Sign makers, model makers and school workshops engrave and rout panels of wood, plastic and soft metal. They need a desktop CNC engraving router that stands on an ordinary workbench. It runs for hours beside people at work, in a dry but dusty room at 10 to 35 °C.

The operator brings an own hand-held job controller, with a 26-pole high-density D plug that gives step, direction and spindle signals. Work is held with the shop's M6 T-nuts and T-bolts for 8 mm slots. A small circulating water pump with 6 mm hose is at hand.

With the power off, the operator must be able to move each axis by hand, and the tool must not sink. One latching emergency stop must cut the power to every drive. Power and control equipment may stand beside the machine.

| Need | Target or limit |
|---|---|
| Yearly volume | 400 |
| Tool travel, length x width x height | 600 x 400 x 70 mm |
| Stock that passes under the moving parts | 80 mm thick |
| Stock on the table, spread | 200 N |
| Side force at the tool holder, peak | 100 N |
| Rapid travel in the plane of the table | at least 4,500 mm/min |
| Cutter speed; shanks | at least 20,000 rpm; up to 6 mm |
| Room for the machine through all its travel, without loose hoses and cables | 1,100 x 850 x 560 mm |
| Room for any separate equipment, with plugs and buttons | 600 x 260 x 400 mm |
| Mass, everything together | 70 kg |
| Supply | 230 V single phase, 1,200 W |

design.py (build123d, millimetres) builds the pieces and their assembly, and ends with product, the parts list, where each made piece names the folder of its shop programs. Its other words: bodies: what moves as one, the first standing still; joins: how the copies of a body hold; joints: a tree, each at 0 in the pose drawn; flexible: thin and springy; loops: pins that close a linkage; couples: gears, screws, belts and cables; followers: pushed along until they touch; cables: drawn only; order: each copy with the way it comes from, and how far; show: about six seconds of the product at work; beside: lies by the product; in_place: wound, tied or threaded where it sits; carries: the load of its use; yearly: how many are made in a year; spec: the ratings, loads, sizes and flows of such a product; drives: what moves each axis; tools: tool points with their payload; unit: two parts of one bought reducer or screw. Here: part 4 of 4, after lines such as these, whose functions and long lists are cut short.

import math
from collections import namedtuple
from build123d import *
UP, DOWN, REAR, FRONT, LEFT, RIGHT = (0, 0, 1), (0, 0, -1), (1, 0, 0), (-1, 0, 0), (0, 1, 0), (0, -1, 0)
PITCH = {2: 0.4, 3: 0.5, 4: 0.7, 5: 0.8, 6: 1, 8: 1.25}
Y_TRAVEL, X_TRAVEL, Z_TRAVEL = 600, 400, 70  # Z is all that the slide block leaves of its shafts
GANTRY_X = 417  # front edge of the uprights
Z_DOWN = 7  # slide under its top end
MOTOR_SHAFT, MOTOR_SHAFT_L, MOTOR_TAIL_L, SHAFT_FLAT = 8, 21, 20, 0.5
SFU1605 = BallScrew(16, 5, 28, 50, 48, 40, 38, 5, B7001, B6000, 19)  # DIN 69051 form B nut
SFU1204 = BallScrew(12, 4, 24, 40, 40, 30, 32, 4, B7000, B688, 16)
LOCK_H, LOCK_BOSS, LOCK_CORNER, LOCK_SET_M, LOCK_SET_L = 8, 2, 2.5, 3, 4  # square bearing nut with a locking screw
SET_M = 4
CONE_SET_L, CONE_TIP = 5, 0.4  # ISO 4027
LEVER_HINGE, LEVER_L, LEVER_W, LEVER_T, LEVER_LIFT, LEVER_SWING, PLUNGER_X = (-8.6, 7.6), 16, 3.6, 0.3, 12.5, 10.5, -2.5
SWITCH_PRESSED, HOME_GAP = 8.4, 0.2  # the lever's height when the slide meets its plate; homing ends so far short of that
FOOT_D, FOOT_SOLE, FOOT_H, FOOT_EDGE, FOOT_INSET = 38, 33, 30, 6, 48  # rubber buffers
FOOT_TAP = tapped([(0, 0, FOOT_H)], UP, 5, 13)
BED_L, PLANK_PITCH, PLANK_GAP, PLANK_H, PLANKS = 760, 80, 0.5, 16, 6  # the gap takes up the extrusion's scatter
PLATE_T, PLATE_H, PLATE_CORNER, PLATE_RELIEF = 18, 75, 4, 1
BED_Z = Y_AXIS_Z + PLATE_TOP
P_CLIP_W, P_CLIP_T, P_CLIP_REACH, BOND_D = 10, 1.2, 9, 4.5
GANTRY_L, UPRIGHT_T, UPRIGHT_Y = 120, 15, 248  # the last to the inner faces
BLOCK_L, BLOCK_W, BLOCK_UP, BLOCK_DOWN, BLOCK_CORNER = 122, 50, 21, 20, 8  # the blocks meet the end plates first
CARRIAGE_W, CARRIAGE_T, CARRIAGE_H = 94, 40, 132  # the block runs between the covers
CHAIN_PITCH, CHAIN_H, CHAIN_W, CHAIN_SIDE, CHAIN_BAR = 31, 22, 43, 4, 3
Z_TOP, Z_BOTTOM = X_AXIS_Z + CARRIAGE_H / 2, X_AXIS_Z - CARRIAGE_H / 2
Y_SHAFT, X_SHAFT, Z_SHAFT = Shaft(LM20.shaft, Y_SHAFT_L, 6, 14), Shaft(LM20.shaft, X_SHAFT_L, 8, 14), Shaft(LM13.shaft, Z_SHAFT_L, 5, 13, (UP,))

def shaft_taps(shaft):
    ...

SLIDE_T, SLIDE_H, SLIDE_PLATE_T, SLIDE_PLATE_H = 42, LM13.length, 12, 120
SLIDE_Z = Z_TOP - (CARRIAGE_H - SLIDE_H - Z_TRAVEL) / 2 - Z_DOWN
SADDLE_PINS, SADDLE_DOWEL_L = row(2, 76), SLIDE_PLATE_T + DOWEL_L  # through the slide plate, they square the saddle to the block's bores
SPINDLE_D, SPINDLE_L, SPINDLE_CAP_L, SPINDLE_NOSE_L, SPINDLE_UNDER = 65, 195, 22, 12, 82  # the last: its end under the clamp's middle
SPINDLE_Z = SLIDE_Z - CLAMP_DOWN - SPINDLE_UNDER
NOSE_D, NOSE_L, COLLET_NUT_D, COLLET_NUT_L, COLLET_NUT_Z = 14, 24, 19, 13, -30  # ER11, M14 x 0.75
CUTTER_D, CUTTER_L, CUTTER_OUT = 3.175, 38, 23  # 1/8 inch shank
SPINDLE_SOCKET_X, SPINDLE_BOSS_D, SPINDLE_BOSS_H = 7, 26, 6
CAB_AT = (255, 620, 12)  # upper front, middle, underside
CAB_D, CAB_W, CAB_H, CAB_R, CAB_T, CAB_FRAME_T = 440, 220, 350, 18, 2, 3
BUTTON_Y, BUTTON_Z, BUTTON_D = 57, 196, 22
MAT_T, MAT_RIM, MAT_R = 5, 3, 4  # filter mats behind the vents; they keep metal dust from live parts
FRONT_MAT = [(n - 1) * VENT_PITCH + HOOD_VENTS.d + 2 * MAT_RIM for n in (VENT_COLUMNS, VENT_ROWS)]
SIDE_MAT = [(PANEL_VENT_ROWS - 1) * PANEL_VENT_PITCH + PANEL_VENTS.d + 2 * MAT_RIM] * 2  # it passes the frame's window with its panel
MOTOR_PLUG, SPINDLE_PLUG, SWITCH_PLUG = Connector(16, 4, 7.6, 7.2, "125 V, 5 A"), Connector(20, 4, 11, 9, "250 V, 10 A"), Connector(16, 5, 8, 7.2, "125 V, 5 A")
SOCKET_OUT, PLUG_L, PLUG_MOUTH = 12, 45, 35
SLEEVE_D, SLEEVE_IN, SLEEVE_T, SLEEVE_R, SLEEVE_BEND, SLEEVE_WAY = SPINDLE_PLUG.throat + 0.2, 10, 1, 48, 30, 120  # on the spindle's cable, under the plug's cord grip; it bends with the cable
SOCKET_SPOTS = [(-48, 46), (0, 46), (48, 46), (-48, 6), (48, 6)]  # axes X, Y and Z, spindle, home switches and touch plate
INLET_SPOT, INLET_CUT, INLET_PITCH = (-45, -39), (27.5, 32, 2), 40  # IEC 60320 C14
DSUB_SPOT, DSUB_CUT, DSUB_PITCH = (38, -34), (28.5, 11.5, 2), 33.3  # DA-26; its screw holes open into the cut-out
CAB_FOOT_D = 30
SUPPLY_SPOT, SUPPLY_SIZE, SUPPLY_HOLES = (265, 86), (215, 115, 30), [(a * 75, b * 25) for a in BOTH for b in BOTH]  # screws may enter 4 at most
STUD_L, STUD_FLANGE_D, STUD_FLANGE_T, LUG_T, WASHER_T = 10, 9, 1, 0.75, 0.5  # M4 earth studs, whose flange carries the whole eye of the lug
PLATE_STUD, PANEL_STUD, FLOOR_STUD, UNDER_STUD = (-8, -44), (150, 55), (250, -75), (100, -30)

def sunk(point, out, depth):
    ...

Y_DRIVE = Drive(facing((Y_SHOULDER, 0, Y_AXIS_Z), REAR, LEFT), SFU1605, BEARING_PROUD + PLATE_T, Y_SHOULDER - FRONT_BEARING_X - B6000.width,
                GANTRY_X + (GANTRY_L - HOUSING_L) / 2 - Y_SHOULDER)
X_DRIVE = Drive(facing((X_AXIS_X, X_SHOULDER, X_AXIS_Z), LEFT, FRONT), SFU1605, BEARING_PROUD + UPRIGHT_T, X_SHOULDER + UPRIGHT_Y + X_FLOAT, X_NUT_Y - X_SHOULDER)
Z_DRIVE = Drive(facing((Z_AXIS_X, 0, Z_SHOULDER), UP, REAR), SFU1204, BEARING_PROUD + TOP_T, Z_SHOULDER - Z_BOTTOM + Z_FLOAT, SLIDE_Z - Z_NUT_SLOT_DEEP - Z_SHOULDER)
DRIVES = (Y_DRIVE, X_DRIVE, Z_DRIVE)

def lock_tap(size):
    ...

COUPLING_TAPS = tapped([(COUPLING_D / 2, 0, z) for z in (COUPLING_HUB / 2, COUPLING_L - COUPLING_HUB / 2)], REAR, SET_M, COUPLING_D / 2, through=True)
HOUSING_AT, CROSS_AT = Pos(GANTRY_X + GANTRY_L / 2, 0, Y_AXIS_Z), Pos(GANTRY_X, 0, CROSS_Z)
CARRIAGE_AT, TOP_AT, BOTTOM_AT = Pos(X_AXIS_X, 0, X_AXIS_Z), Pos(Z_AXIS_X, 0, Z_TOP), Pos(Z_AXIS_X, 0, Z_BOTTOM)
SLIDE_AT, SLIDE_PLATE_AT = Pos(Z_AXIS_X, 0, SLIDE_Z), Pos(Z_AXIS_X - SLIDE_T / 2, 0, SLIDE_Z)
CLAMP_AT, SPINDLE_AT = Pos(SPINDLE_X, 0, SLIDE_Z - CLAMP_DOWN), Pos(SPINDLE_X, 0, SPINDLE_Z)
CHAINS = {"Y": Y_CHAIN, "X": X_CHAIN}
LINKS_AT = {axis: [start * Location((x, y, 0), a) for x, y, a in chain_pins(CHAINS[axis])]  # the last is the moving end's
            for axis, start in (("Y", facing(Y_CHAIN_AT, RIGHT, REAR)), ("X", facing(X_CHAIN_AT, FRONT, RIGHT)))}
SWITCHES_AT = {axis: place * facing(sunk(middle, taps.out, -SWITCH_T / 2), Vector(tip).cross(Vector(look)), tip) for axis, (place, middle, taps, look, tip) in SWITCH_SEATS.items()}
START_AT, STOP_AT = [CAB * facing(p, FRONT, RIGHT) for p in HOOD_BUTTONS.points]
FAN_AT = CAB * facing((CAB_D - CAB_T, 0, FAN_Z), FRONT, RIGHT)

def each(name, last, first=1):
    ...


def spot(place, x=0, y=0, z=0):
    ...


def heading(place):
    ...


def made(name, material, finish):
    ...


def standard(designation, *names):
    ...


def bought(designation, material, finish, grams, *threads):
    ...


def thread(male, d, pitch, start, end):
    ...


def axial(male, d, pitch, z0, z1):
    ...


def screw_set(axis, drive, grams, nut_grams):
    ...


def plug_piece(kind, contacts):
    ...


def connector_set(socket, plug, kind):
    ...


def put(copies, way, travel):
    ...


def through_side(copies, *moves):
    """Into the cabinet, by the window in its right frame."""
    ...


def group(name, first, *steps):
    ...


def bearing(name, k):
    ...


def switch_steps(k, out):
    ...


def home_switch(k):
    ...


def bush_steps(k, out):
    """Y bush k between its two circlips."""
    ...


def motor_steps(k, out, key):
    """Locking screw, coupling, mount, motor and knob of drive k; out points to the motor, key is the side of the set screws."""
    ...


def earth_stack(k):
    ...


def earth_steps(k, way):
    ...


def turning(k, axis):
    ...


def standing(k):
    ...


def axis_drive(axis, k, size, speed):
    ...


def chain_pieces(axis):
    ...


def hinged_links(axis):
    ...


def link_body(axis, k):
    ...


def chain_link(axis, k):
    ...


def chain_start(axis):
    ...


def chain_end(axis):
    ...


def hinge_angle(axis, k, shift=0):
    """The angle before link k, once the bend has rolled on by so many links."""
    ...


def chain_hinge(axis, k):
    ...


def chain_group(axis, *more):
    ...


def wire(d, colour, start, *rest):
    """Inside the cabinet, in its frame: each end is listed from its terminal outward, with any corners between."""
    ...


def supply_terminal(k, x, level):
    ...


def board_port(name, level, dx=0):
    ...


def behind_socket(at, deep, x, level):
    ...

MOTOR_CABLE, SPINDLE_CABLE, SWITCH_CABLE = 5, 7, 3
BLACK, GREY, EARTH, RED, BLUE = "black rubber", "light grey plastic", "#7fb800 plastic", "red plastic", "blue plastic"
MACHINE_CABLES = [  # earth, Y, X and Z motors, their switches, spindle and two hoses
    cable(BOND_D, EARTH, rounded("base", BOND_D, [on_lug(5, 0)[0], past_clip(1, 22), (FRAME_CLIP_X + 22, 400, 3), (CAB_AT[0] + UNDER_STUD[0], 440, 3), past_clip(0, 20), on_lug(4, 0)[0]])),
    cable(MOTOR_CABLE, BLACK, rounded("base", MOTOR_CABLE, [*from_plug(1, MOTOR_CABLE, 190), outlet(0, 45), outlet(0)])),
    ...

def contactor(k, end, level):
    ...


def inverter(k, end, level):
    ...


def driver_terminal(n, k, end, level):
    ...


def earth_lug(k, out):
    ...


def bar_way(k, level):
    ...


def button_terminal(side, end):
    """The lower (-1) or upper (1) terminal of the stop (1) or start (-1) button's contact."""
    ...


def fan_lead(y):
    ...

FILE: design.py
CABINET_WIRES = [
    wire(6, BLACK, behind_socket(INLET_SPOT, 22, 385, None), (340, -75, 35), contactor(4, -1, -75)),
    wire(3, EARTH, bar_way(0, -62), (25, -62, 50), (25, 95, 55), earth_lug(3, 30)),
    wire(3, EARTH, bar_way(1, -80), (172, -98, 150), (80, -98, 150), earth_lug(2, 40)),
    wire(3, EARTH, bar_way(2, -88), inverter(5, -1, -88)),
    wire(3, EARTH, bar_way(3, FLOOR_STUD[1]), earth_lug(1, 43)),
    wire(3, EARTH, bar_way(4, -58), behind_socket((INLET_SPOT[0], INLET_SPOT[1] + 9), 22, 395, None)),
    wire(3, EARTH, bar_way(5, -30), (385, -20, 44), earth_lug(0, 30)),
    wire(3, EARTH, bar_way(6, -8), supply_terminal(0, 392, -8)),
    wire(3, RED, contactor(0, -1, -52), (40, -40, 100), button_terminal(1, -1)),
    wire(3, RED, button_terminal(1, 1), button_terminal(-1, 1)),
    wire(4, RED, contactor(0, 1, -62), button_terminal(-1, -1)),
    wire(6, BLACK, contactor(2, 1, -94), inverter(2, -1, -94)),
    wire(5, BLACK, contactor(4, 1, -56), supply_terminal(1, 400, -20)),
    *[wire(4, RED, supply_terminal(6 + n, 386, -50), driver_terminal(n, 0, -1, -50)) for n in range(3)],
    wire(3, RED, supply_terminal(4, 384, 12), board_port("supply", 12)),
    *[wire(2, colour, board_port("fan", 2, dx), fan_lead(25 + dx)) for colour, dx in ((RED, -2.5), (BLACK, 2.5))],
    *[wire(3.5, BLUE, board_port(name, -62), driver_terminal(n, 1, 1, -62)) for n, name in enumerate("XYZ")],
    wire(3.5, BLUE, board_port("inverter", -84), inverter(8, 1, -84)),
    wire(5, GREY, behind_socket(DSUB_SPOT, 7, 402, 0), board_port("data", 0)),
    wire(3, BLUE, behind_socket(SOCKET_SPOTS[4], 9, 404, -8), board_port("switches", -8)),
    *[wire(MOTOR_CABLE, BLACK, behind_socket(SOCKET_SPOTS[n], 9, 400 - 6 * n, (None, -72, -72)[n]), driver_terminal(n, 2, -1, -72)) for n in range(3)],
    wire(6, BLACK, behind_socket(SOCKET_SPOTS[3], 9, 398, -96), inverter(8, -1, -96))]

STRIDE = 2 * CHAIN_PITCH  # a chain's bend rolls on by one link
SETTLING = {"Y": (17, 23), "X": (18, 23)}
TOOL_PATH = [(-1, -1, 0), (-2, -2, 0), (-3, -2, 0), (-4, -2, 0), (-4, -2, 1), *[(-4, x, 1) for x in (-1, 0, 1, 2)], *[(y, 2, 1) for y in (-3, -2, -1, 0, 1)],
             (1, 1, 1), (0, 0, 1), (0, 0, 0)]


def show_step(count, y, x, down):
    move = {"Y": y * STRIDE, "X": x * STRIDE, "Z": down * WORK_Z, "spindle": 500 * count, "fan": 200 * count}
    for axis, shift in (("Y", y), ("X", x)):
        move |= {f"{axis} hinge {k}": hinge_angle(axis, k, shift) - hinge_angle(axis, k) for k in hinged_links(axis) if k not in SETTLING[axis]}
    return {"move": move, "seconds": 0.4, "steady": True}


ALU, EXTRUDED, SHEET = "aluminium 6061-T6", "aluminium 6063-T6", "steel DC01"
SHAFT_STEEL, GALVANISED, STRUCTURAL = "hardened shaft steel", "galvanised steel DX51D", "structural steel S355"
MAGENTA, IVORY, SLATE = "#e812b4 paint", "#e9e9df paint", "#39445a paint"
MOTOR = "NEMA stepper motor 23, 57 x 76, double D shaft 8, 1.9 N m, 2.8 A, with 4-pole socket"
SPINDLE = "water-cooled spindle motor 65 x 195, 0.8 kW, 220 V, 3.5 A, 24000 rpm, ER11"
STOP, START = "latching emergency stop, mushroom head 40, twist release, 22 mm hole, 2 NC 10 A", "industrial push button 22 mm, momentary, raised, 1 NO, lit 230 V"
SWITCH, BORE_CLIP = "lever microswitch 19.8 x 10.2 x 6.4, changeover, 250 V 5 A, solder tags", "bore circlip DIN 472 32 x 1.2, groove 33.7 x 1.3"
# In a screw's fixed end a pair of 7001 bears 3250 N of thrust and a pair of 7000 bears 2790 N; the motors stall at 2150 and 2690 N.
A7001, A7000 = "angular contact ball bearing 7001 A, 12 x 28 x 8, 30 degrees, sealed", "angular contact ball bearing 7000 A, 10 x 26 x 8, 30 degrees, sealed"
FAN = "axial fan 120 x 120 x 25, 24 V, 4 W, 135 m3/h"
Y_LOW = PLATE_T + (BED_L - 2 * PLATE_T - GANTRY_L - Y_TRAVEL) / 2 - GANTRY_X
Y_HOME, X_HOME, Z_HOME = PLATE_T + (BLOCK_L - GANTRY_L) / 2 + HOME_GAP - GANTRY_X, CARRIAGE_W / 2 + HOME_GAP - UPRIGHT_Y, Z_TOP - HOME_GAP - SLIDE_Z
WORK_Z = BED_Z + PLANK_H + 3 - (SPINDLE_Z + COLLET_NUT_Z - CUTTER_OUT)  # the cutter's tip just over the bed

product = {
    "name": "Desktop CNC engraving router 6040",
    "yearly": 400,
    "pieces": {
        **{name: entry for piece in ("Front plate", "Rear plate", "Y block", "Nut housing", "Cross plate", "Left upright", "Right upright", "Batten", "Carriage block", "Z top plate",
                                     "Z bottom plate", "Slide block", "Slide plate", "Clamp saddle", "Clamp cap", "Knob") for name, entry in made(piece, ALU, "aluminium").items()},
        **{name: entry for piece in ("Bed plank", "Left side member", "Right side member", "Gusset") for name, entry in made(piece, EXTRUDED, "aluminium").items()},
        **{name: entry for piece in ("Y shaft", "X shaft") for name, entry in made(piece, SHAFT_STEEL, "chrome").items()},
        **{name: entry for piece in ("Front cover", "Rear cover", "Chain tray", "Y chain bracket") for name, entry in made(piece, SHEET, MAGENTA).items()},
        **made("X chain bracket", STRUCTURAL, MAGENTA),
        **{name: entry for piece in ("Cabinet hood", "Cabinet floor", "Cabinet frame", "Socket plate") for name, entry in made(piece, SHEET, IVORY).items()},
        **made("Side panel", SHEET, SLATE),
        **made("Chassis", GALVANISED, "zinc steel"),
        **made("Motor mount", ALU, "black anodised"),
        **made("Z motor mount", ALU, "black anodised"),
        **made("Interface board", "FR4", "green plastic"),

        **screw_set("Y", Y_DRIVE, 1120, 220), **screw_set("X", X_DRIVE, 760, 220), **screw_set("Z", Z_DRIVE, 125, 137),
        "Motor flange": bought(MOTOR, "die-cast aluminium", "aluminium", 42),
        "Motor end cap": bought(MOTOR, "die-cast aluminium", "aluminium", 64),
        "Motor stator": bought(MOTOR, "laminated steel", "black paint", 900),
        "Motor shaft": bought(MOTOR, "stainless steel 303", "ground steel", 45),
        "Coupling": bought("flexible slit coupling 25 x 25.5, bores 8 and 8, relieved between the hubs, 2 N m, 4 N m peak", "aluminium", "aluminium", 26,
                           *[thread(False, SET_M, PITCH[SET_M], p, (MOTOR_SHAFT / 2, 0, p[2])) for p in COUPLING_TAPS.points]),
        "Z shaft": bought(f"linear shaft {Z_SHAFT.d} h6 x {Z_SHAFT.length}, hardened and chromed, one end tapped M{Z_SHAFT.m}", SHAFT_STEEL, "chrome", 146,
                          *[thread(False, h.d, PITCH[h.d], h.points[0], sunk(h.points[0], h.out, h.depth)) for h in shaft_taps(Z_SHAFT)]),
        "Y bush": bought("linear ball bush 20 x 32 x 42, standard, 882 N", "bearing steel", "ground steel", 87),
        "X bush": bought("linear ball bush 20 x 32 x 42, standard, 882 N", "bearing steel", "ground steel", 87),
        "Z bush": bought("linear ball bush 13 x 23 x 61, long, 813 N", "bearing steel", "ground steel", 86),
        "Fixed bearing inner": bought(A7001, "bearing steel", "ground steel", 7), "Fixed bearing outer": bought(A7001, "bearing steel", "ground steel", 15),
        "Z fixed bearing inner": bought(A7000, "bearing steel", "ground steel", 6), "Z fixed bearing outer": bought(A7000, "bearing steel", "ground steel", 13),
        **{name: bought(f"square bearing lock nut M{size.fixed.bore} x 1, {size.lock} across, {LOCK_H} high", "steel C45", "blackened steel", grams, axial(False, size.fixed.bore, 1, 0, LOCK_H),
                        thread(False, LOCK_SET_M, PITCH[LOCK_SET_M], lock_tap(size).points[0], (size.fixed.bore / 2, 0, (LOCK_BOSS + LOCK_H) / 2)))
           for name, size, grams in (("Lock nut", SFU1605, 12), ("Z lock nut", SFU1204, 8))},
        "Circlip": bought("shaft circlip DIN 471 10 x 1, groove 9.6 x 1.1", "spring steel", "blackened spring steel", 0.4),
        **{f"{axis} bush circlip": bought(BORE_CLIP, "spring steel", "blackened spring steel", 2.3) for axis in "YX"},
        "Z bush set screw": bought(f"set screw with cone point ISO 4027 M{SET_M} x {CONE_SET_L}", "alloy steel 42CrMo4", "blackened steel", 0.3,
                                   axial(True, SET_M, PITCH[SET_M], SET_M / 2 - CONE_SET_L, 0)),
        "Home switch": bought(SWITCH, "pbt", "black plastic", 1.3), "Home switch lever": bought(SWITCH, "stainless steel 301", "stainless steel", 0.15),
        "Home switch tags": bought(SWITCH, "brass", "silver-plated", 0.28),
        "Foot": bought(f"conical rubber buffer {FOOT_D} x {FOOT_H}, 70 Shore A, with steel insert M{FOOT_TAP.d}", "rubber NR", "black rubber", 42,
                       axial(False, FOOT_TAP.d, PITCH[FOOT_TAP.d], FOOT_H - FOOT_TAP.depth, FOOT_H)),
        "Spindle body": bought(SPINDLE, "stainless steel 304", "stainless steel", 2400),
        "Spindle cap": bought(SPINDLE, "aluminium", "chrome", 220, thread(True, SPINDLE_PLUG.d, 1, (SPINDLE_SOCKET_X, 0, SPINDLE_L + SPINDLE_BOSS_H), (SPINDLE_SOCKET_X, 0, SPINDLE_L + SPINDLE_BOSS_H + SOCKET_OUT - CAB_T))),
        "Spindle shaft": bought(SPINDLE, "alloy steel 42CrMo4", "ground steel", 220, axial(True, NOSE_D, 0.75, -NOSE_L, 10 - NOSE_L)),
        "Collet": bought("spring collet ER11, 3.175", "spring steel", "ground steel", 6),
        "Collet nut": bought("collet nut ER11 A, M14 x 0.75", "alloy steel 42CrMo4", "blackened steel", 14, axial(False, NOSE_D, 0.75, -NOSE_L - 2, COLLET_NUT_Z + COLLET_NUT_L)),
        "Cutter": {"bought": "engraving cutter 3.175 x 38, 30 degrees", "material": "carbide", "finish": "dark grey steel"},
        **chain_pieces("Y"), **chain_pieces("X"),
        **{name: {**bought("cable tie 3.6 x 140, nylon, 180 N", "pa66", "black plastic", 0.7), "flexible": True} for name in ("Cable tie", "Narrow cable tie")},
        "Lead clip": bought(f"nylon P-clip {BOND_D} mm, {P_CLIP_W} wide, M4, black", "pa66", "black plastic", 0.6),

        "Inverter": bought("frequency inverter 1.5 kW, 230 V single phase in, 3 x 220 V 7 A out, 400 Hz, with heat sink and fan", "PC-ABS V0", "dark grey plastic", 1500),
        "Stepper driver": bought("stepper driver, two phases, 24 V, 4.2 A peak", "aluminium", "black paint", 280),
        "Contactor": bought("contactor 3 NO + 1 NO, 12 A, coil 230 V", "PA6-GF30 V0", "light grey plastic", 330),
        "Power supply": bought("enclosed power supply 24 V 350 W, 14.6 A, 215 x 115 x 30", "aluminium", "aluminium", 760, *[thread(False, 4, PITCH[4], (x, y, 0), (x, y, 5)) for x, y in SUPPLY_HOLES]),
        "Earth bar": bought("earth bar 8 x 12, 7 ways, 63 A", "brass", "brass", 60),
        "Earth stud": bought("earthing weld stud M4 x 10, large flange 9, steel 4.8, copper plated", "mild steel S235", "copper", 1.3, axial(True, 4, PITCH[4], 2, STUD_L)),
        "Earth lug": bought("ring terminal M4, 1.5 mm2", "copper", "tin", 1),
        "Bonding lug": bought("ring terminal M4, 4 mm2", "copper", "tin", 2),
        "Earth washer": bought("toothed lock washer DIN 6797 A, M4", "spring steel", "zinc steel", 0.12),
        "Stop button body": bought(STOP, "pa6", "black plastic", 14, axial(True, BUTTON_D, 1.5, -13, -0.5)),
        "Stop button head": bought(STOP, "pa6", "red plastic", 14),
        "Stop button nut": bought(STOP, "pa6", "grey plastic", 4, axial(False, BUTTON_D, 1.5, 0, 6)),
        "Stop button contacts": bought(STOP, "pa6", "grey plastic", 28),
        "Start button body": bought(START, "pa66", "black plastic", 12, axial(True, BUTTON_D, 1.5, -13, -0.5)),
        "Start button": bought(START, "pc", "#10b860 plastic", 3),
        "Start button nut": bought(START, "pa66", "grey plastic", 4, axial(False, BUTTON_D, 1.5, 0, 6)),
        "Start button contacts": bought(START, "pa66", "grey plastic", 30),
        "Fan frame": bought(FAN, "pbt, glass-filled", "black plastic", 102), "Fan rotor": bought(FAN, "pbt, glass-filled", "dark grey plastic", 70),
        "Fan guard": bought("finger guard for 120 mm fans", "ABS V0", "black plastic", 45),
        **{f"{side} filter mat": bought(f"filter mat {w:g} x {h:g} x {MAT_T}, polyester fleece, flame-retardant, with self-adhesive rim", "polyester", "black plastic", grams)
           for side, (w, h), grams in (("Front", FRONT_MAT, 4), ("Side", SIDE_MAT, 2))},
        **connector_set("Socket", "Plug", MOTOR_PLUG), **connector_set("Inverter socket", "Inverter plug", SPINDLE_PLUG), **connector_set("Signal socket", "Signal plug", SWITCH_PLUG),
        "Spindle plug": plug_piece(SPINDLE_PLUG, "female contacts"),
        "Cable sleeve": bought(f"rubber cable sleeve for {SPINDLE_CABLE} mm cable, wall {SLEEVE_T}, 35 long", "rubber CR", "black rubber", 1),
        "Mains inlet": bought("mains inlet IEC 60320 C14, 250 V, with slow 10 A fuse 5 x 20 in a drawer", "pa6", "black plastic", 18),
        "Data socket": bought("D-sub socket DA-26, high density, solder cups", "steel, tinned", "nickel", 9),
        "Jack post": bought("D-sub jack post M3, 5 across flats", "brass, nickel plated", "nickel", 1, axial(True, 3, PITCH[3], -6, 0), axial(False, 3, PITCH[3], 1, 5)),

        **standard("BEARING 6000", "Floating bearing inner", "Floating bearing outer"), **standard("BEARING 688", "Z floating bearing inner", "Z floating bearing outer"),
        **standard("ISO10511 M4", "Fan nut", "Chain nut", "Lead clip nut"), **standard("ISO4032 M4", "Earth nut"), **standard("ISO4032 M3", "Socket screw nut"), **standard("ISO7089 M8", "X shaft washer"),
        **standard("ISO2338 4x12", "Upright dowel", "Carriage dowel"), **standard(f"ISO2338 4x{SADDLE_DOWEL_L}", "Saddle dowel"), **standard("STANDOFF M3x10", "Standoff"),
        **standard("CLINCH M4", "Hood clinch nut", "Frame clinch nut", "Toe clinch nut", "Web clinch nut"),
        **standard(f"FOOT {CAB_FOOT_D}x{CAB_AT[2]}", "Cabinet foot"),
        **standard("ISO4762 M2x12", "Switch screw"), **standard("ISO4762 M4x12", "Slide plate screw"), **standard("ISO4762 M4x16", "Z nut screw", "Top plate screw"), **standard("ISO4762 M4x20", "Batten screw"),
        **standard("ISO4762 M5x12", "Z shaft upper screw"), **standard("ISO4762 M5x16", "Housing screw", "Gusset screw"), **standard("ISO4762 M5x20", "Nut screw"),
        **standard("ISO4762 M5x25", "Saddle screw"), **standard("ISO4762 M5x30", "Block screw"), **standard("ISO4762 M5x55", "Motor screw"),
        **standard("ISO4762 M6x16", "Upright screw", "Y shaft screw"), **standard("ISO4762 M6x25", "Clamp screw"), **standard("ISO4762 M8x20", "X shaft screw"),
        **standard("ISO10642 M4x16", "Bottom plate screw"), **standard("ISO10642 M5x16", "Corner screw", "Foot screw"),
        **standard("ISO10642 M3x10", "Inlet screw"), **standard("ISO7380 M3x6", "Board screw"), **standard("ISO7380 M4x6", "Supply screw", "Earth screw"),
        **standard("ISO7380 M4x8", "Tray screw", "Front cover screw", "Rear cover screw", "Panel screw", "Chassis screw", "Socket plate screw", "Lead clip screw"),
        **standard("ISO7380 M4x10", "Y bracket screw", "Unit screw"), **standard("ISO7380 M4x12", "Bed screw", "X bracket screw", "Short chain screw"),
        **standard("ISO7380 M4x16", "Chain screw", "Beam chain screw"), **standard("ISO7380 M4x20", "Earth bar screw"), **standard("ISO7380 M4x40", "Fan screw"),
        **standard(f"ISO4026 M{LOCK_SET_M}x{LOCK_SET_L}", "Lock nut set screw"),
        **standard("ISO4026 M4x5", "Knob set screw"), **standard("ISO4026 M4x8", "Coupling set screw"), **standard("ISO4026 M4x12", "Z shaft lower screw"),
    },
    "bodies": {
        "base": ["Rear plate-1", *chain_start("Y")],
        "Y screw": [*turning(1, "Y"), *each("Fixed bearing inner", 2), "Y bearing spacer-1", "Floating bearing inner-1", "Circlip-1", "Lock nut-1", "Knob-4", "Knob set screw-4"],
        "gantry": ["Cross plate-1", *each("Y block", 2), *each("Y bush", 4), *each("Y bush circlip", 8), "Nut housing-1", "Y ball nut-1", *each("Nut screw", 4), *each("Housing screw", 4),
                   *each("Gusset", 2), *each("Block screw", 8), *each("Upright dowel", 2), "Right upright-1", "Left upright-1", *each("Upright screw", 8), *each("Gusset screw", 6),
                   *each("X shaft", 2), *each("X shaft washer", 4), *each("X shaft screw", 4), *each("Batten", 2), *each("Batten screw", 4), "Front cover-1", *each("Front cover screw", 6),
                   "Rear cover-1", *each("Rear cover screw", 7), "Y chain bracket-1", *each("Y bracket screw", 2), *each("Short chain screw", 2), *each("Chain nut", 6, 5), *chain_end("Y"), *chain_start("X"),
                   *each("Cable tie", 3, 2), *each("Narrow cable tie", 3, 2), *home_switch(2), *each("Beam chain screw", 2), *standing(2), *each("Fixed bearing outer", 4, 3), "Floating bearing outer-2"],
        "X screw": [*turning(2, "X"), *each("Fixed bearing inner", 4, 3), "X bearing spacer-1", "Floating bearing inner-2", "Circlip-2", "Lock nut-2"],
        "carriage": ["Carriage block-1", *each("X bush", 4), *each("X bush circlip", 4), *each("Carriage dowel", 4), "X ball nut-1", *each("Nut screw", 8, 5), "Z bottom plate-1",
                     *each("Bottom plate screw", 4), "Z top plate-1", *each("Top plate screw", 4), *each("Z shaft", 2), *each("Z shaft lower screw", 2), *each("Z shaft upper screw", 2),
                     *standing(3), *each("Z fixed bearing outer", 2), "Z floating bearing outer-1", "X chain bracket-1", *each("X bracket screw", 2), *each("Chain screw", 4, 3), *each("Chain nut", 4, 3),
                     *chain_end("X"), "Cable tie-4", "Narrow cable tie-4", *home_switch(3)],
        "Z screw": [*turning(3, "Z"), *each("Z fixed bearing inner", 2), "Z bearing spacer-1", "Z floating bearing inner-1", "Z lock nut-1"],
        "slide": ["Slide block-1", *each("Z bush", 2), *each("Z bush set screw", 4), "Z ball nut-1", *each("Z nut screw", 4), "Slide plate-1", *each("Slide plate screw", 2), *each("Saddle dowel", 2),
                  "Clamp saddle-1", *each("Saddle screw", 4), "Clamp cap-1", *each("Clamp screw", 4), "Spindle body-1", "Spindle cap-1", "Spindle plug-1", "Cable sleeve-1"],
        "spindle": ["Spindle shaft-1", "Collet-1", "Collet nut-1", "Cutter-1"],
        "fan": ["Fan rotor-1"],
        "stop": ["Stop button head-1"],
        "start": ["Start button-1"],
        **{f"{axis} switch": [f"Home switch lever-{k}"] for k, axis in enumerate(SWITCHES_AT, 1)},
        **{link_body(axis, k): chain_link(axis, k) for axis in CHAINS for k in hinged_links(axis)},
    },
    "joins": [  # set screws, and the screws of gantry, carriage and slide, go in with medium threadlocker; only their threads are listed
        *[[name, "Cabinet floor-1", "glue"] for name in each("Cabinet foot", 4)],  # self-adhesive
        ["Front filter mat-1", "Cabinet hood-1", "glue"],  # self-adhesive too, as are the side mats
        *[[name, f"Side panel-{k}", "glue"] for k in (1, 2) for name in each("Side filter mat", 2 * k, 2 * k - 1)],
        ["Upright dowel-1", "Right upright-1", "press"], ["Upright dowel-2", "Left upright-1", "press"],
        *[[name, "Slide plate-1", "press"] for name in each("Saddle dowel", 2)],
        *[[name, "Carriage block-1", "press"] for name in each("Carriage dowel", 4)],
        ["Floating bearing inner-1", "Y ball screw-1", "press"], ["Floating bearing inner-2", "X ball screw-1", "press"], ["Z floating bearing inner-1", "Z ball screw-1", "press"],
        *[[f"Fixed bearing outer-{k}", plate, "press"] for k, plate in enumerate(["Rear plate-1"] * 2 + ["Left upright-1"] * 2, 1)],
        *[[name, "Z top plate-1", "press"] for name in each("Z fixed bearing outer", 2)],
        ["Circlip-1", "Y ball screw-1", "snap"], ["Circlip-2", "X ball screw-1", "snap"],
        *[[name, f"Y block-{k}", "snap"] for k in (1, 2) for name in each("Y bush circlip", 4 * k, 4 * k - 3)],
        *[[name, "Carriage block-1", "snap"] for name in each("X bush circlip", 4)],
        ["Clamp cap-1", "Spindle body-1", "clamp"],
        ["Cable sleeve-1", "Spindle plug-1", "press"],  # rubber, pushed into the throat; the cord grip squeezes it further
        ["Collet-1", "Cutter-1", "clamp"],  # no screw crosses its slits: the nut drives the collet into the shaft's taper
        *[[tie, f"{axis} chain {end} end-1", "tie"] for name in ("Cable tie", "Narrow cable tie")
          for tie, (axis, end) in zip(each(name, 4), [(a, e) for a in CHAINS for e in ("fixed", "moving")])],
        ["Cabinet hood-1", "Cabinet floor-1", "weld"],
        *[[name, band, "weld"] for name in each("Cabinet frame", 2) for band in ("Cabinet hood-1", "Cabinet floor-1")],
        *[[f"Earth stud-{k}", sheet, "weld"]  # by capacitor discharge; masked for the powder coat
          for k, sheet in enumerate(("Socket plate-1", "Cabinet floor-1", *each("Side panel", 2), "Cabinet floor-1", "Cabinet floor-1"), 1)],
        *[[name, "Cabinet hood-1", "press"] for name in each("Hood clinch nut", 4)],
        *[[name, f"Cabinet frame-{k}", "press"] for k in (1, 2) for name in each("Frame clinch nut", 4 * k, 4 * k - 3)],
        *[[name, "Chassis-1", "press"] for name in (*each("Standoff", 4), *each("Toe clinch nut", 4), *each("Web clinch nut", 14))],
    ],
    "joints": [  # each range starts on its home switch, from which the controller counts its soft limits; the end plates lie a millimetre or less beyond
        {"name": "Y", "type": "slide", "on": "base", "moves": "gantry", "at": spot(HOUSING_AT), "axis": REAR, "range": [Y_HOME, Y_LOW + Y_TRAVEL]},
        {"name": "X", "type": "slide", "on": "gantry", "moves": "carriage", "at": spot(CARRIAGE_AT), "axis": RIGHT, "range": [X_HOME, X_TRAVEL / 2]},
        {"name": "Z", "type": "slide", "on": "carriage", "moves": "slide", "at": spot(SLIDE_AT, z=-SLIDE_H / 2), "axis": UP, "range": [Z_DOWN - Z_TRAVEL, Z_HOME]},
        {"name": "spindle", "type": "hinge", "on": "slide", "moves": "spindle", "at": spot(SPINDLE_AT), "axis": DOWN},
        {"name": "Y screw", "type": "hinge", "on": "base", "moves": "Y screw", "at": spot(Y_DRIVE.frame), "axis": REAR},
        {"name": "X screw", "type": "hinge", "on": "gantry", "moves": "X screw", "at": spot(X_DRIVE.frame), "axis": RIGHT},
        {"name": "Z screw", "type": "hinge", "on": "carriage", "moves": "Z screw", "at": spot(Z_DRIVE.frame), "axis": UP},
        {"name": "fan", "type": "hinge", "on": "base", "moves": "fan", "at": spot(FAN_AT), "axis": REAR},
        {"name": "stop", "type": "slide", "on": "base", "moves": "stop", "at": spot(STOP_AT, z=11), "axis": REAR, "range": [0, 5]},  # it latches, and a twist frees it
        {"name": "start", "type": "slide", "on": "base", "moves": "start", "at": spot(START_AT, z=10), "axis": REAR, "range": [0, 4]},
        *[{"name": f"{axis} switch", "type": "hinge", "on": body, "moves": f"{axis} switch", "at": spot(at, *LEVER_HINGE), "axis": heading(at * Rot(180, 0, 0)), "range": [0, LEVER_SWING]}
          for (axis, at), body in zip(SWITCHES_AT.items(), ("base", "gantry", "carriage"))],
        *[chain_hinge(axis, k) for axis in CHAINS for k in hinged_links(axis)],  # links that the bend never reaches go with what they lie on
    ],
    "followers": [{"joint": f"{axis} switch", "between": [f"Home switch lever-{k}", striker], "toward": -1}
                  for k, (axis, striker) in enumerate(zip(SWITCHES_AT, ("Cross plate-1", "X chain bracket-1", "Slide plate-1")), 1)],
    "loops": [{"between": [link_body(axis, len(at) - 1), link_body(axis, len(at))], "at": spot(at[-1]), "axis": heading(at[-1])} for axis, at in LINKS_AT.items()],
    "couples": [{"follows": f"{axis} screw", "drive": axis, "ratio": -360 / drive.screw.lead, "between": [f"{axis} ball screw-1", f"{axis} ball nut-1"], "unit": True}
                for axis, drive in zip("YXZ", DRIVES)],
    "drives": [axis_drive("Y", 1, SFU1605, 83), axis_drive("X", 2, SFU1605, 83), axis_drive("Z", 3, SFU1204, 33),
               {"joint": "spindle", "by": ["Spindle body-1", "Spindle shaft-1"], "rated": 0.32, "peak": 0.48, "speed": 144000, "brake": False}],
    "tools": [{"on": "Cutter-1", "at": spot(SPINDLE_AT, z=COLLET_NUT_Z - CUTTER_OUT), "payload_kg": 0.1}],  # it carries only its cutter; the cutting force stands under loads
    #   Inverter: 230 V in; 3 x 220 V, 7 A out, set to give 700 W at most. Supply: 230 V in; 24 V, 14.6 A out. Interface board: 24 V in, 0.75 A fuse; 5 V, 0.5 A out.
    # Stop circuit: live, stop button, start button, coil, neutral; the contactor's fourth contact bridges the start button, whose lamp lies across the coil.
    # Motors X, Y and Z (2.8 A a phase, open loop, no brakes or encoders): drivers 1, 2 and 3 on 24 V, the three 16 mm sockets of 4 poles, 4 x 0.5 mm2; X through the Y chain, Z through both.
    # Spindle (3.5 A): inverter, the 20 mm socket, screened chain cable 4 x 0.75 mm2 for bends of 6.8 d, through both chains; its fourth core earths the spindle's body.
    # Fan (0.17 A): the board's 24 V terminal.
    # Home switches X, Y and Z (closed at rest, 5 V, 5 mA): 2 x 0.25 mm2 each, X through the Y chain, Z through both; the 16 mm socket of 5 poles; the board's inputs.
    #   That socket's other poles are their common and the touch plate's input.
    # Step, direction, enable, spindle run and spindle speed: hand controller, data socket, board, drivers and inverter.
    # Earth, 1.5 mm2: inlet to the bar on the chassis; from there to supply, inverter, socket plate, floor and each side panel. From the floor to the machine's base 4 mm2, clipped at both ends.
    "cables": MACHINE_CABLES + CABINET_WIRES,
    "order": [
        {"put": ["Rear plate-1"]},
        put(["Right side member-1", "Left side member-1"], DOWN, 50),
        put(["Corner screw-3", "Corner screw-4", "Corner screw-5", "Corner screw-6"], DOWN, 25),
        put(each("Foot", 4), DOWN, 10), put(each("Foot screw", 4), UP, 50),
        put(bearing("Fixed bearing", 1), FRONT, 15),
        group("Y screw", ["Y ball screw-1", "Y ball nut-1"], put("Nut housing-1", REAR, 340), put(each("Nut screw", 4), FRONT, 30)),
        put("@Y screw", FRONT, 50), put("Y bearing spacer-1", REAR, 35), put(bearing("Fixed bearing", 2), REAR, 35), put("Lock nut-1", REAR, 25),
        put(each("Y shaft", 2), FRONT, 15), put(each("Y shaft screw", 2), REAR, 35),
        *[step for k in (1, 2) for step in (
            group(f"Y block {k}", f"Y block-{k}", *bush_steps(2 * k - 1, FRONT), *bush_steps(2 * k, REAR)),
            put(f"@Y block {k}", FRONT, 550))],
        put("Front plate-1", FRONT, 50), put(each("Y shaft screw", 4, 3), FRONT, 35),
        put(["Corner screw-1", "Corner screw-2", "Corner screw-7", "Corner screw-8"], DOWN, 25),
        put(bearing("Floating bearing", 1), FRONT, 40), put("Circlip-1", FRONT, 30), put("Knob-4", FRONT, 20), put("Knob set screw-4", LEFT, 12), *switch_steps(1, LEFT),
        *motor_steps(1, REAR, LEFT),
        put("Cross plate-1", UP, 40), put(each("Housing screw", 4), UP, 30),
        group("carriage", "Carriage block-1", put(each("X bush circlip", 2), LEFT, 12), put(each("X bush", 2), RIGHT, 100), put(each("X bush", 4, 3), RIGHT, 55),
              put(each("X bush circlip", 4, 3), RIGHT, 12), put(each("Carriage dowel", 2), DOWN, 15), put(each("Carriage dowel", 4, 3), UP, 15),
              put(["X ball screw-1", "X ball nut-1"], LEFT, 320), put(each("Nut screw", 8, 5), LEFT, 35), put(bearing("Floating bearing", 2), RIGHT, 15), put("Circlip-2", RIGHT, 10)),
        group("slide", "Slide block-1", put(each("Z bush", 2), UP, 70), put(each("Z bush set screw", 2), RIGHT, 12), put(each("Z bush set screw", 4, 3), LEFT, 12),
              put(["Z ball screw-1", "Z ball nut-1"], UP, 140), put(each("Z nut screw", 4), UP, 30), put(bearing("Z floating bearing", 1), DOWN, 10)),
        group("top plate", "Z top plate-1", put(bearing("Z fixed bearing", 1), DOWN, 12)),
        group("slide plate", "Slide plate-1", put(each("Saddle dowel", 2), FRONT, 25)),
        group("right upright", "Right upright-1", put("Upright dowel-1", DOWN, 15)),
        group("bridge", "Left upright-1", put("Upright dowel-2", DOWN, 15), put(bearing("Fixed bearing", 3), RIGHT, 15),
              put(each("X shaft", 2), RIGHT, 15), put(each("X shaft washer", 4, 3), LEFT, 10), put(each("X shaft screw", 4, 3), LEFT, 35),
              put("@carriage", RIGHT, 320), put("X bearing spacer-1", LEFT, 35), put(bearing("Fixed bearing", 4), LEFT, 35), put("Lock nut-2", LEFT, 25),
              put("@right upright", RIGHT, 25), put(each("X shaft washer", 2), RIGHT, 10), put(each("X shaft screw", 2), RIGHT, 35),
              put(each("Batten", 2), FRONT, 70), put(each("Batten screw", 2), RIGHT, 30), put(each("Batten screw", 4, 3), LEFT, 30),
              put("Front cover-1", FRONT, 70), put(each("Front cover screw", 6), FRONT, 15),
              put("Z bottom plate-1", DOWN, 20), put(each("Bottom plate screw", 4), DOWN, 25),
              put(each("Z shaft", 2), UP, 15),
              put("@slide", UP, 150), put("@top plate", UP, 45), put(each("Top plate screw", 4), UP, 25), put(each("Z shaft upper screw", 2), UP, 25), put(each("Z shaft lower screw", 2), FRONT, 20),
              put("Z bearing spacer-1", UP, 35), put(bearing("Z fixed bearing", 2), UP, 35), put("Z lock nut-1", UP, 25),
              put("X chain bracket-1", UP, 15), put(each("X bracket screw", 2), UP, 20),
              *motor_steps(3, UP, REAR), *motor_steps(2, LEFT, FRONT),
              *switch_steps(2, UP), *switch_steps(3, FRONT), put("@slide plate", FRONT, 15), put(each("Slide plate screw", 2), FRONT, 20), put("Clamp saddle-1", FRONT, 15), put(each("Saddle screw", 4), FRONT, 70)),
        put("@bridge", UP, 80), put(each("Upright screw", 8), DOWN, 25),
        {"put": each("Gusset", 2), "path": [[-2 * GANTRY_L, 0, 0], [0, 0, GANTRY_L]]}, put(each("Gusset screw", 3), RIGHT, 25), put(each("Gusset screw", 6, 4), LEFT, 25),
        put(each("Block screw", 8), UP, 40),  # the gantry is squared on these, before the bed covers them
        *[{"put": [name], "path": [[0, 0, 5], [-BED_L, 0, 0]]} for name in each("Bed plank", PLANKS)], put(each("Bed screw", 4 * PLANKS), UP, 30),
        put(["Spindle body-1", "Spindle cap-1", "Spindle shaft-1"], FRONT, 45), put("Clamp cap-1", FRONT, 40), put(each("Clamp screw", 4), FRONT, 35),
        put("Collet-1", DOWN, 22), put("Collet nut-1", DOWN, 15), put("Cutter-1", DOWN, 18), put("Spindle plug-1", UP, 15), put("Cable sleeve-1", UP, 15),
        put("Rear cover-1", REAR, 50), put(each("Rear cover screw", 6), REAR, 15), put("Rear cover screw-7", UP, 15),
        put("Chain tray-1", LEFT, 30), put(each("Tray screw", 4), LEFT, 12),
        chain_group("Y", put("Y chain bracket-1", DOWN, 15), put(each("Short chain screw", 2), UP, 25), put(each("Chain nut", 6, 5), DOWN, 10)),
        put("@Y chain", LEFT, 60), put(each("Y bracket screw", 2), LEFT, 15), put(each("Chain screw", 2), UP, 25), put(each("Chain nut", 2), DOWN, 12),
        chain_group("X"), put("@X chain", REAR, 60), put(each("Chain screw", 4, 3), UP, 25), put(each("Chain nut", 4, 3), DOWN, 12), put(each("Beam chain screw", 2), UP, 30),
        {"put": each("Cable tie", 4) + each("Narrow cable tie", 4), "in_place": "tied"},  # once the cables and hoses are drawn in

        group("chassis", "Chassis-1", put(each("Standoff", 4), LEFT, 15), put(each("Web clinch nut", 14), LEFT, 10), put(each("Toe clinch nut", 4), UP, 10),
              put("Power supply-1", LEFT, 15), put(each("Supply screw", 4), RIGHT, 12), put("Earth bar-1", RIGHT, 15), put(each("Earth bar screw", 2), RIGHT, 25),
              put("Interface board-1", RIGHT, 15), put(each("Board screw", 4), RIGHT, 12),
              put(["Inverter-1", *each("Stepper driver", 3), "Contactor-1"], RIGHT, 100), put(each("Unit screw", 12), RIGHT, 15)),
        group("sockets", "Socket plate-1", *earth_steps(1, FRONT), put([*each("Socket", 3), "Inverter socket-1", "Signal socket-1"], FRONT, 20),
              put([*each("Socket nut", 3), "Inverter socket nut-1", "Signal socket nut-1"], REAR, 15), put(["Mains inlet-1", "Data socket-1"], REAR, 35),
              put([*each("Inlet screw", 2), *each("Jack post", 2)], REAR, 15), put(each("Socket screw nut", 4), FRONT, 10)),
        group("hood", "Cabinet hood-1", put(each("Hood clinch nut", 4), FRONT, 10)),
        *[step for k, inward in ((1, LEFT), (2, RIGHT)) for step in (
            group(f"frame {k}", f"Cabinet frame-{k}", put(each("Frame clinch nut", 4 * k, 4 * k - 3), inward, 10)),
            group(f"panel {k}", f"Side panel-{k}", *earth_steps(k + 2, inward), put(each("Side filter mat", 2 * k, 2 * k - 1), inward, 10)))],
        group("cabinet", "Cabinet floor-1", put("Earth stud-2", UP, 15), put(each("Earth stud", 6, 5), DOWN, 15), put("@hood", UP, 20), put("@frame 1", RIGHT, 15), put("@frame 2", LEFT, 15),
              put(each("Cabinet foot", 4), DOWN, 10), *[put(name, DOWN, 15) for name in (*earth_stack(5), "Lead clip-1", "Lead clip nut-1")],
              *[through_side([name], (0, 0, 45)) for name in earth_stack(2)],
              through_side(["Front filter mat-1"], (60, 0, 0), (0, 0, 20)),
              through_side(["Fan frame-1", "Fan rotor-1"], (-45, 0, 0), (0, 0, -15)), put("Fan guard-1", REAR, 10), put(each("Fan screw", 4), REAR, 45),
              through_side(each("Fan nut", 4), (-20, 0, 0), (0, 0, -15)),
              put(["Stop button body-1", "Stop button head-1"], FRONT, 20), put(["Start button body-1", "Start button-1"], FRONT, 20),
              through_side(["Stop button nut-1", "Start button nut-1"], (45, 0, 0)), through_side(["Stop button contacts-1", "Start button contacts-1"], (45, 0, 0)),
              through_side(["@chassis"], (0, 0, 42)), put(each("Chassis screw", 4), DOWN, 12),
              put("@sockets", REAR, 40), put(each("Socket plate screw", 4), REAR, 12),
              put("@panel 1", RIGHT, 20), put("@panel 2", LEFT, 20), put(each("Panel screw", 4), RIGHT, 12), put(each("Panel screw", 8, 5), LEFT, 12)),
        put("@cabinet", UP, 50), put([*each("Plug", 3), "Inverter plug-1", "Signal plug-1"], REAR, 15),
        *[put(name, LEFT, 10) for name in ("Earth washer-6", "Bonding lug-2", "Earth screw-1", "Lead clip-2", "Lead clip screw-1")],
    ],
    "beside": ["Cabinet floor-1"],
    "show": [show_step(k, *stop) for k, stop in enumerate(TOOL_PATH, 1)],
    "carries": [{"on": each("Bed plank", PLANKS), "newtons": 200}],
    "spec": {"grams": 70000, "volts": 230, "watts": 1200, "mates": [["Motor mount-1", "NEMA 23"]],
             "loads": [{"on": "Collet nut-1", "newtons": 100, "way": REAR}]},
}
